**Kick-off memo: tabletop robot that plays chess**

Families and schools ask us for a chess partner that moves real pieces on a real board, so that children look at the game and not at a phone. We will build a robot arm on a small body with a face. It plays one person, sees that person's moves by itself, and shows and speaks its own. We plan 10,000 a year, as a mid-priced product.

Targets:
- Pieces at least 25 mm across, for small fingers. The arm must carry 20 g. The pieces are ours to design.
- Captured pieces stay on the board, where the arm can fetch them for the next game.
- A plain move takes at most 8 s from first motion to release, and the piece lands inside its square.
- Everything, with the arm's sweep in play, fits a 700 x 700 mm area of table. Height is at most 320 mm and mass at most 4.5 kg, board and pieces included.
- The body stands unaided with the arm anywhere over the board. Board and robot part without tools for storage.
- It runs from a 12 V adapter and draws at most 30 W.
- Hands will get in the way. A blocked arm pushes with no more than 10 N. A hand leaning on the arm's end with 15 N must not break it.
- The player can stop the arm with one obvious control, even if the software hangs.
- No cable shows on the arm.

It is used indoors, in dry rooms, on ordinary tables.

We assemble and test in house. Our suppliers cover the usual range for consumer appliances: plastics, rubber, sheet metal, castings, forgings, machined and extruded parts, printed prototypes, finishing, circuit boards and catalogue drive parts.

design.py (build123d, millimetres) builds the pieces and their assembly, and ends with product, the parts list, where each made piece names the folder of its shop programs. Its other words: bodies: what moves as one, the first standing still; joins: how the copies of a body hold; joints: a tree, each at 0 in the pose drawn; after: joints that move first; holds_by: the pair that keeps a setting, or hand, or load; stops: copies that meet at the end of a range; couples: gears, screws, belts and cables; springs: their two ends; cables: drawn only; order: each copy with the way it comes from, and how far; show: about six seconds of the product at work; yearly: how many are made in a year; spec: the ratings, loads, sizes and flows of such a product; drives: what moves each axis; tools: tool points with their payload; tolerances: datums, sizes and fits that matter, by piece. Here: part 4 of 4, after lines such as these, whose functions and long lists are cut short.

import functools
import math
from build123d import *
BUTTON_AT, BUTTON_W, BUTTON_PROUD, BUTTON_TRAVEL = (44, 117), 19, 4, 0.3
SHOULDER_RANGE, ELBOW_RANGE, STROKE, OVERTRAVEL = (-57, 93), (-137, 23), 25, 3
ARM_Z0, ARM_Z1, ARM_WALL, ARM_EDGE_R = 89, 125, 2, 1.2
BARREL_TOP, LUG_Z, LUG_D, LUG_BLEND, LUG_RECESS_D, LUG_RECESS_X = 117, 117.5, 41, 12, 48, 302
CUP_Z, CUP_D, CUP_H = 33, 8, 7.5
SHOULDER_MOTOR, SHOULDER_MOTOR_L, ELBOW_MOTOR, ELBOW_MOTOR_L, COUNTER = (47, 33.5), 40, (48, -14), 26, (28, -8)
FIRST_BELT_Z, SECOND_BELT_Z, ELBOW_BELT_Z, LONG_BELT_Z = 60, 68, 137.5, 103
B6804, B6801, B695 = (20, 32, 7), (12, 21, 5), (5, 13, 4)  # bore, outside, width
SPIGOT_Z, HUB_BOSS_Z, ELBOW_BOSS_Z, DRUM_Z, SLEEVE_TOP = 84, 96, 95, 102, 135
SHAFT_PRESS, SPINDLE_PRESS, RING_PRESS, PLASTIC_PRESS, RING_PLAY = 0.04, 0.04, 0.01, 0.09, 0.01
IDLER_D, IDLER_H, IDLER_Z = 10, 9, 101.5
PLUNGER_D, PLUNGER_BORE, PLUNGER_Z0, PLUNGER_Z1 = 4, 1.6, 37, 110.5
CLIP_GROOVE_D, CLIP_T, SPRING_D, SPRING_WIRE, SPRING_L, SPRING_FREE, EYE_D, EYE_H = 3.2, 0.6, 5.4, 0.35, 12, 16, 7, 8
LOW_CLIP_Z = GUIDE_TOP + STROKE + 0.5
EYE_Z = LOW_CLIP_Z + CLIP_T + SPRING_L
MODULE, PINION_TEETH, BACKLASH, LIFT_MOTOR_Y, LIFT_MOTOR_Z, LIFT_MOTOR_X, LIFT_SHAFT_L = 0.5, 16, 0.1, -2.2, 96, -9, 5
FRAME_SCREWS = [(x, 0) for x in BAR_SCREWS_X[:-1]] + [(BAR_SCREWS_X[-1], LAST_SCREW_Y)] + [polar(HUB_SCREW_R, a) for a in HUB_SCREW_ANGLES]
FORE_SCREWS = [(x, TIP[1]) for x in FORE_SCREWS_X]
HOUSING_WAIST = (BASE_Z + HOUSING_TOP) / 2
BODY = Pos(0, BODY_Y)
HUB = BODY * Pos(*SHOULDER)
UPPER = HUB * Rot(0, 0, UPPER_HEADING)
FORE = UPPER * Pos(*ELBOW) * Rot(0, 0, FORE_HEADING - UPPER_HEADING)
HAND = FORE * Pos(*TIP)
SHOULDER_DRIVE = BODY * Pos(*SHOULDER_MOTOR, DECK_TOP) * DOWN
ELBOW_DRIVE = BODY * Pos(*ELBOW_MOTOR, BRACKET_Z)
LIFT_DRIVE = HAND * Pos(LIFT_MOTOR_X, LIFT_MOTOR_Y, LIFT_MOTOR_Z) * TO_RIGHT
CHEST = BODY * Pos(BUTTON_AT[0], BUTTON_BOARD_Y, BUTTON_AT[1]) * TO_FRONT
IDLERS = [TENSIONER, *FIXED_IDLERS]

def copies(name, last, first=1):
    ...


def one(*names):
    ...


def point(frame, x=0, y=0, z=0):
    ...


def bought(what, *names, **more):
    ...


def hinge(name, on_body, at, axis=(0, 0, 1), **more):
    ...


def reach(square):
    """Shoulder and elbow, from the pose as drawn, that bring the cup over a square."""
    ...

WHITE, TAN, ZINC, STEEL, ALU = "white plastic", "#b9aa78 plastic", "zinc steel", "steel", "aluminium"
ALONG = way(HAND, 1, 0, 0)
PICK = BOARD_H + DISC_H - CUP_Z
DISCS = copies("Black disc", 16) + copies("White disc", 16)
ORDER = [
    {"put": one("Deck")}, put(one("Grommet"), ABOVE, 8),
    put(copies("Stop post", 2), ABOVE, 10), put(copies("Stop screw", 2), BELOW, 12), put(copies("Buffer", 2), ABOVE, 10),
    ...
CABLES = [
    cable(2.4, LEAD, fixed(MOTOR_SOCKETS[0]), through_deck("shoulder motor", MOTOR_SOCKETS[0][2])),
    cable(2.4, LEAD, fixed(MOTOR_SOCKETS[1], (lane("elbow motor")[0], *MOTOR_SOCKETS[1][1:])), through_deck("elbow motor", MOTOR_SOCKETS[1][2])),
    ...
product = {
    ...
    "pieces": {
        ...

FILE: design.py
        **bought("in-line air filter with gauge port", "Filter", finish=WHITE, material="PP", grams=2),
        **bought("cover glass 106 x 62 x 0.8", "Screen glass", finish="#15151f plastic", material="glass"),
        **bought("TFT touch display 4.3 inch, SPI, 3.3 V 0.8 W", "Display", finish="black plastic", material="glass", grams=55),
        **bought("fisheye camera module 5 MP, 170 deg, 24-way flex, 2.8 V and 1.5 V, 0.3 W", "Camera", finish="black plastic", material="PC", grams=1),
        **bought("loudspeaker 36 mm 8 ohm 1 W", "Speaker", finish="black plastic", material="steel", grams=9),
        **bought("tactile switch 6 x 6 x 4.3, 3.5 N", "Switch", "Switch stem", finish="black plastic", material="PA6"),
    },
    "bodies": {
        "frame": [],
        "upper arm": one("Shoulder shaft", "Cross pin", "Shoulder wheel", "Shoulder magnet", "Shoulder circlip", "Upper arm frame", "Upper arm shell", "Elbow spindle", "Tensioner nut", "Long belt")
        + copies("Shoulder bearing inner", 2) + copies("Elbow bearing inner", 4) + copies("Elbow wave washer", 2) + copies("Elbow circlip", 2) + copies("Idler core", 3) + copies("Idler screw", 3)
        + copies("Upper arm screw", len(FRAME_SCREWS)) + copies("Cable liner", 2) + ["Home sensor board-2", "Home sensor screw-2"],
        "forearm": one("Elbow drum", "Stop pin", "Forearm frame", "Forearm shell", "Forearm cover", "Nose screw", "Elbow cap", "Nozzle sleeve", "Lower bush", "Upper bush", "Lift cradle", "Lift motor")
        + copies("Elbow bearing outer", 4, 3) + copies("Forearm screw", len(FORE_SCREWS)) + copies("Lug screw", 3) + copies("Cradle screw", 2) + ["Home sensor board-3", "Lift sensor screw-1", "Dowel-2"],
        "rack": one("Rack") + ["Home magnet-2"],
        "plunger": one("Plunger", "Cup", "Plunger spring") + copies("Plunger clip", 2),
        "pinion": one("Pinion", "Lift motor shaft"),
        "compound pulley": one("Compound pulley") + copies("Pulley bearing outer", 2),
        "shoulder rotor": one("Shoulder rotor", "Motor pulley", "Set screw", "Angle magnet"),
        "sleeve": one("Drive sleeve", "Elbow wheel", "Home magnet", "Dowel") + copies("Wheel screw", 3) + copies("Elbow bearing outer", 2),
        "elbow rotor": ["Elbow rotor-1", "Motor pulley-2", "Set screw-2", "Angle magnet-2"],
        **{f"idler {k}": [f"Idler roller-{k}"] for k in (1, 2, 3)},
        # The foam gives about half a millimetre more before the switch clicks
        "button": one("Button", "Button pad", "Switch stem"),
    },
    # Cap, soles, pad, glass, display, camera, speaker and playing sheet lie on adhesive film, not glue; the cap peels off for the lug screws
    "joins": [
        *[[*one(a, b), how] for a, b, how in (
            ("Shoulder shaft", "Upper arm frame", "press"), ("Elbow spindle", "Upper arm frame", "press"), ("Cross pin", "Shoulder shaft", "press"), ("Cross pin", "Shoulder wheel", "press"),
            ("Dowel", "Drive sleeve", "press"), ("Stop pin", "Elbow drum", "press"), ("Cable liner", "Shoulder shaft", "press"), ("Pinion", "Lift motor shaft", "press"),
            ("Cup", "Plunger", "press"), ("Filter", "Valve", "press"), ("Grommet", "Deck", "snap"), ("Pump clip", "Pump", "clamp"), ("Switch", "Button board", "solder"),
            ("Shoulder magnet", "Shoulder wheel", "glue"), ("Home magnet", "Drive sleeve", "glue"), ("Angle magnet", "Shoulder rotor", "glue"), ("Elbow cap", "Forearm shell", "glue"),
            ("Screen glass", "Head front", "glue"), ("Display", "Head front", "glue"), ("Camera", "Head front", "glue"), ("Speaker", "Head rear", "glue"),
            ("Playing sheet", "Board", "glue"), ("Button pad", "Button", "glue"), ("Lower bush", "Nozzle sleeve", "press"), ("Nozzle sleeve", "Upper bush", "stake"))],
        ["Home magnet-2", "Rack-1", "press"], ["Angle magnet-2", "Elbow rotor-1", "glue"], ["Dowel-2", "Elbow drum-1", "press"], ["Cable liner-2", "Elbow spindle-1", "press"],
        *[[f"Sole-{k}", f"Foot-{k}", "glue"] for k in (1, 2)], *[[f"Buffer-{k}", f"Stop post-{k}", "press"] for k in (1, 2)],
        *[[name, "Base plate-1", "press"] for name in copies("Standoff", 4)],
        *[[f"Pulley bearing outer-{k}", "Compound pulley-1", "press"] for k in (1, 2)],
        *[[f"Elbow bearing outer-{k}", "Drive sleeve-1" if k < 3 else "Elbow drum-1", "press"] for k in (1, 2, 3, 4)],
        *[[name, "Playing sheet-1", "rests"] for name in DISCS],
        # The board stands on the table, and its slots drop over the hooks of the feet
        *[["Board-1", name, "rests"] for name in copies("Foot", 2)],
    ],
    "joints": [
        {"name": "shoulder", "type": "hinge", "on": "frame", "moves": "upper arm", "at": point(HUB, z=HOUSING_WAIST), "axis": [0, 0, 1], "range": list(SHOULDER_RANGE)},
        {"name": "elbow", "type": "hinge", "on": "upper arm", "moves": "forearm", "at": point(FORE, z=LUG_Z - 8), "axis": [0, 0, 1], "range": list(ELBOW_RANGE)},
        # Over the board, the cup lands 2 mm before the end of the stroke, and the plunger's spring takes the rest.
        {"name": "lift", "type": "slide", "on": "forearm", "moves": "rack", "at": point(HAND, z=EYE_Z), "axis": [0, 0, 1], "range": [-STROKE, 0]},
        {"name": "overtravel", "type": "slide", "on": "rack", "moves": "plunger", "at": point(HAND, z=EYE_Z), "axis": [0, 0, 1], "range": [0, OVERTRAVEL], "after": {"lift": PICK}},
        {"name": "button", "type": "slide", "on": "frame", "moves": "button", "at": point(CHEST), "axis": [0, 1, 0], "range": [0, BUTTON_TRAVEL], "holds_by": one("Switch", "Switch stem")},
        hinge("compound pulley", "frame", point(BODY, *COUNTER, FIRST_BELT_Z)), hinge("shoulder rotor", "frame", point(SHOULDER_DRIVE)),
        hinge("sleeve", "upper arm", point(HUB, z=LUG_Z)), hinge("elbow rotor", "frame", point(ELBOW_DRIVE)),
        *[hinge(f"idler {k}", "upper arm", point(UPPER, *at, IDLER_Z + IDLER_H / 2)) for k, at in enumerate(IDLERS, 1)],
        hinge("pinion", "forearm", point(LIFT_DRIVE), ALONG),
    ],
    "stops": [{"joint": "lift", "at": 0, "between": one("Rack", "Forearm shell")}, {"joint": "lift", "at": -STROKE, "between": one("Rack", "Nozzle sleeve")},
              {"joint": "overtravel", "at": 0, "between": ["Plunger clip-2", "Rack-1"]}, {"joint": "overtravel", "at": OVERTRAVEL, "between": ["Plunger clip-1", "Rack-1"]},
              {"joint": "button", "at": 0, "between": one("Button", "Torso front")}, {"joint": "button", "at": BUTTON_TRAVEL, "between": one("Switch stem", "Switch")}],
    "couples": [
        {"follows": "compound pulley", "drive": "shoulder", "between": one("Compound pulley", "Shoulder wheel"), "belt": "Second shoulder belt-1"},
        {"follows": "shoulder rotor", "drive": "compound pulley", "between": one("Motor pulley", "Compound pulley"), "belt": "First shoulder belt-1"},
        {"follows": "sleeve", "drive": "elbow", "between": one("Drive sleeve", "Elbow drum"), "belt": "Long belt-1"},
        # The sleeve rides on the shoulder shaft, so the elbow's rotor turns with the shoulder too
        {"follows": "elbow rotor", "drive": "sleeve", "between": ["Motor pulley-2", "Elbow wheel-1"], "belt": "Elbow belt-1"},
        *[{"follows": f"idler {k}", "drive": "elbow", "between": [f"Idler roller-{k}", "Elbow drum-1"], "belt": "Long belt-1", "crossed": True} for k in (1, 2, 3)],
        {"follows": "pinion", "drive": "lift", "ratio": 360 / (math.pi * MODULE * PINION_TEETH), "between": one("Pinion", "Rack")},
    ],
    "springs": [{"copy": "Plunger spring-1", "from": ["plunger", point(HAND, z=LOW_CLIP_Z + CLIP_T)], "to": ["rack", point(HAND, z=EYE_Z)]}],
    "drives": [{"joint": "shoulder", "by": one("Shoulder motor", "Shoulder rotor"), "rated": 0.3, "peak": 0.3, "speed": 90, "brake": False},
               {"joint": "elbow", "by": one("Elbow motor", "Elbow rotor"), "rated": 0.15, "peak": 0.15, "speed": 150, "brake": False, "with": "shoulder"},
               {"joint": "lift", "by": one("Lift motor", "Lift motor shaft"), "rated": 5, "peak": 5, "speed": 50, "brake": False}],
    "tools": [{"on": "Cup-1", "at": point(HAND, z=CUP_Z), "payload_kg": 0.02}],
    # The press seats alone hold the upper arm on its shaft and the elbow on the upper arm; their bores are H7.
    "tolerances": {"Shoulder shaft": {"features": [{"at": [(B6804[0] + SHAFT_PRESS) / 2, 0, (SPIGOT_Z + HUB_BOSS_Z) / 2], "size": "js6"}]},
                   "Elbow spindle": {"features": [{"at": [(B6801[0] + SPINDLE_PRESS) / 2, 0, (ARM_Z0 + ELBOW_BOSS_Z) / 2], "size": "js6"}]}},
    "cables": CABLES,
    "order": ORDER,
    "show": [{"move": reach("b3"), "seconds": 1.2}, {"move": {"lift": PICK}, "seconds": 0.4}, {"move": {"lift": 0}, "seconds": 0.4},
             {"move": reach("g3"), "seconds": 1.2}, {"move": {"lift": PICK}, "seconds": 0.4}, {"move": {"lift": 0}, "seconds": 0.4},
             {"move": {"shoulder": 0, "elbow": 0}, "seconds": 1.6}],
    "spec": {"grams": 4000, "volts": 12, "watts": 30,
             "flows": [{"of": "air", "bar": 0.5, "in": point(HAND, z=CUP_Z + 1), "out": point(HAND, z=PLUNGER_Z1 - 1), "bore": 1.5}]},
}
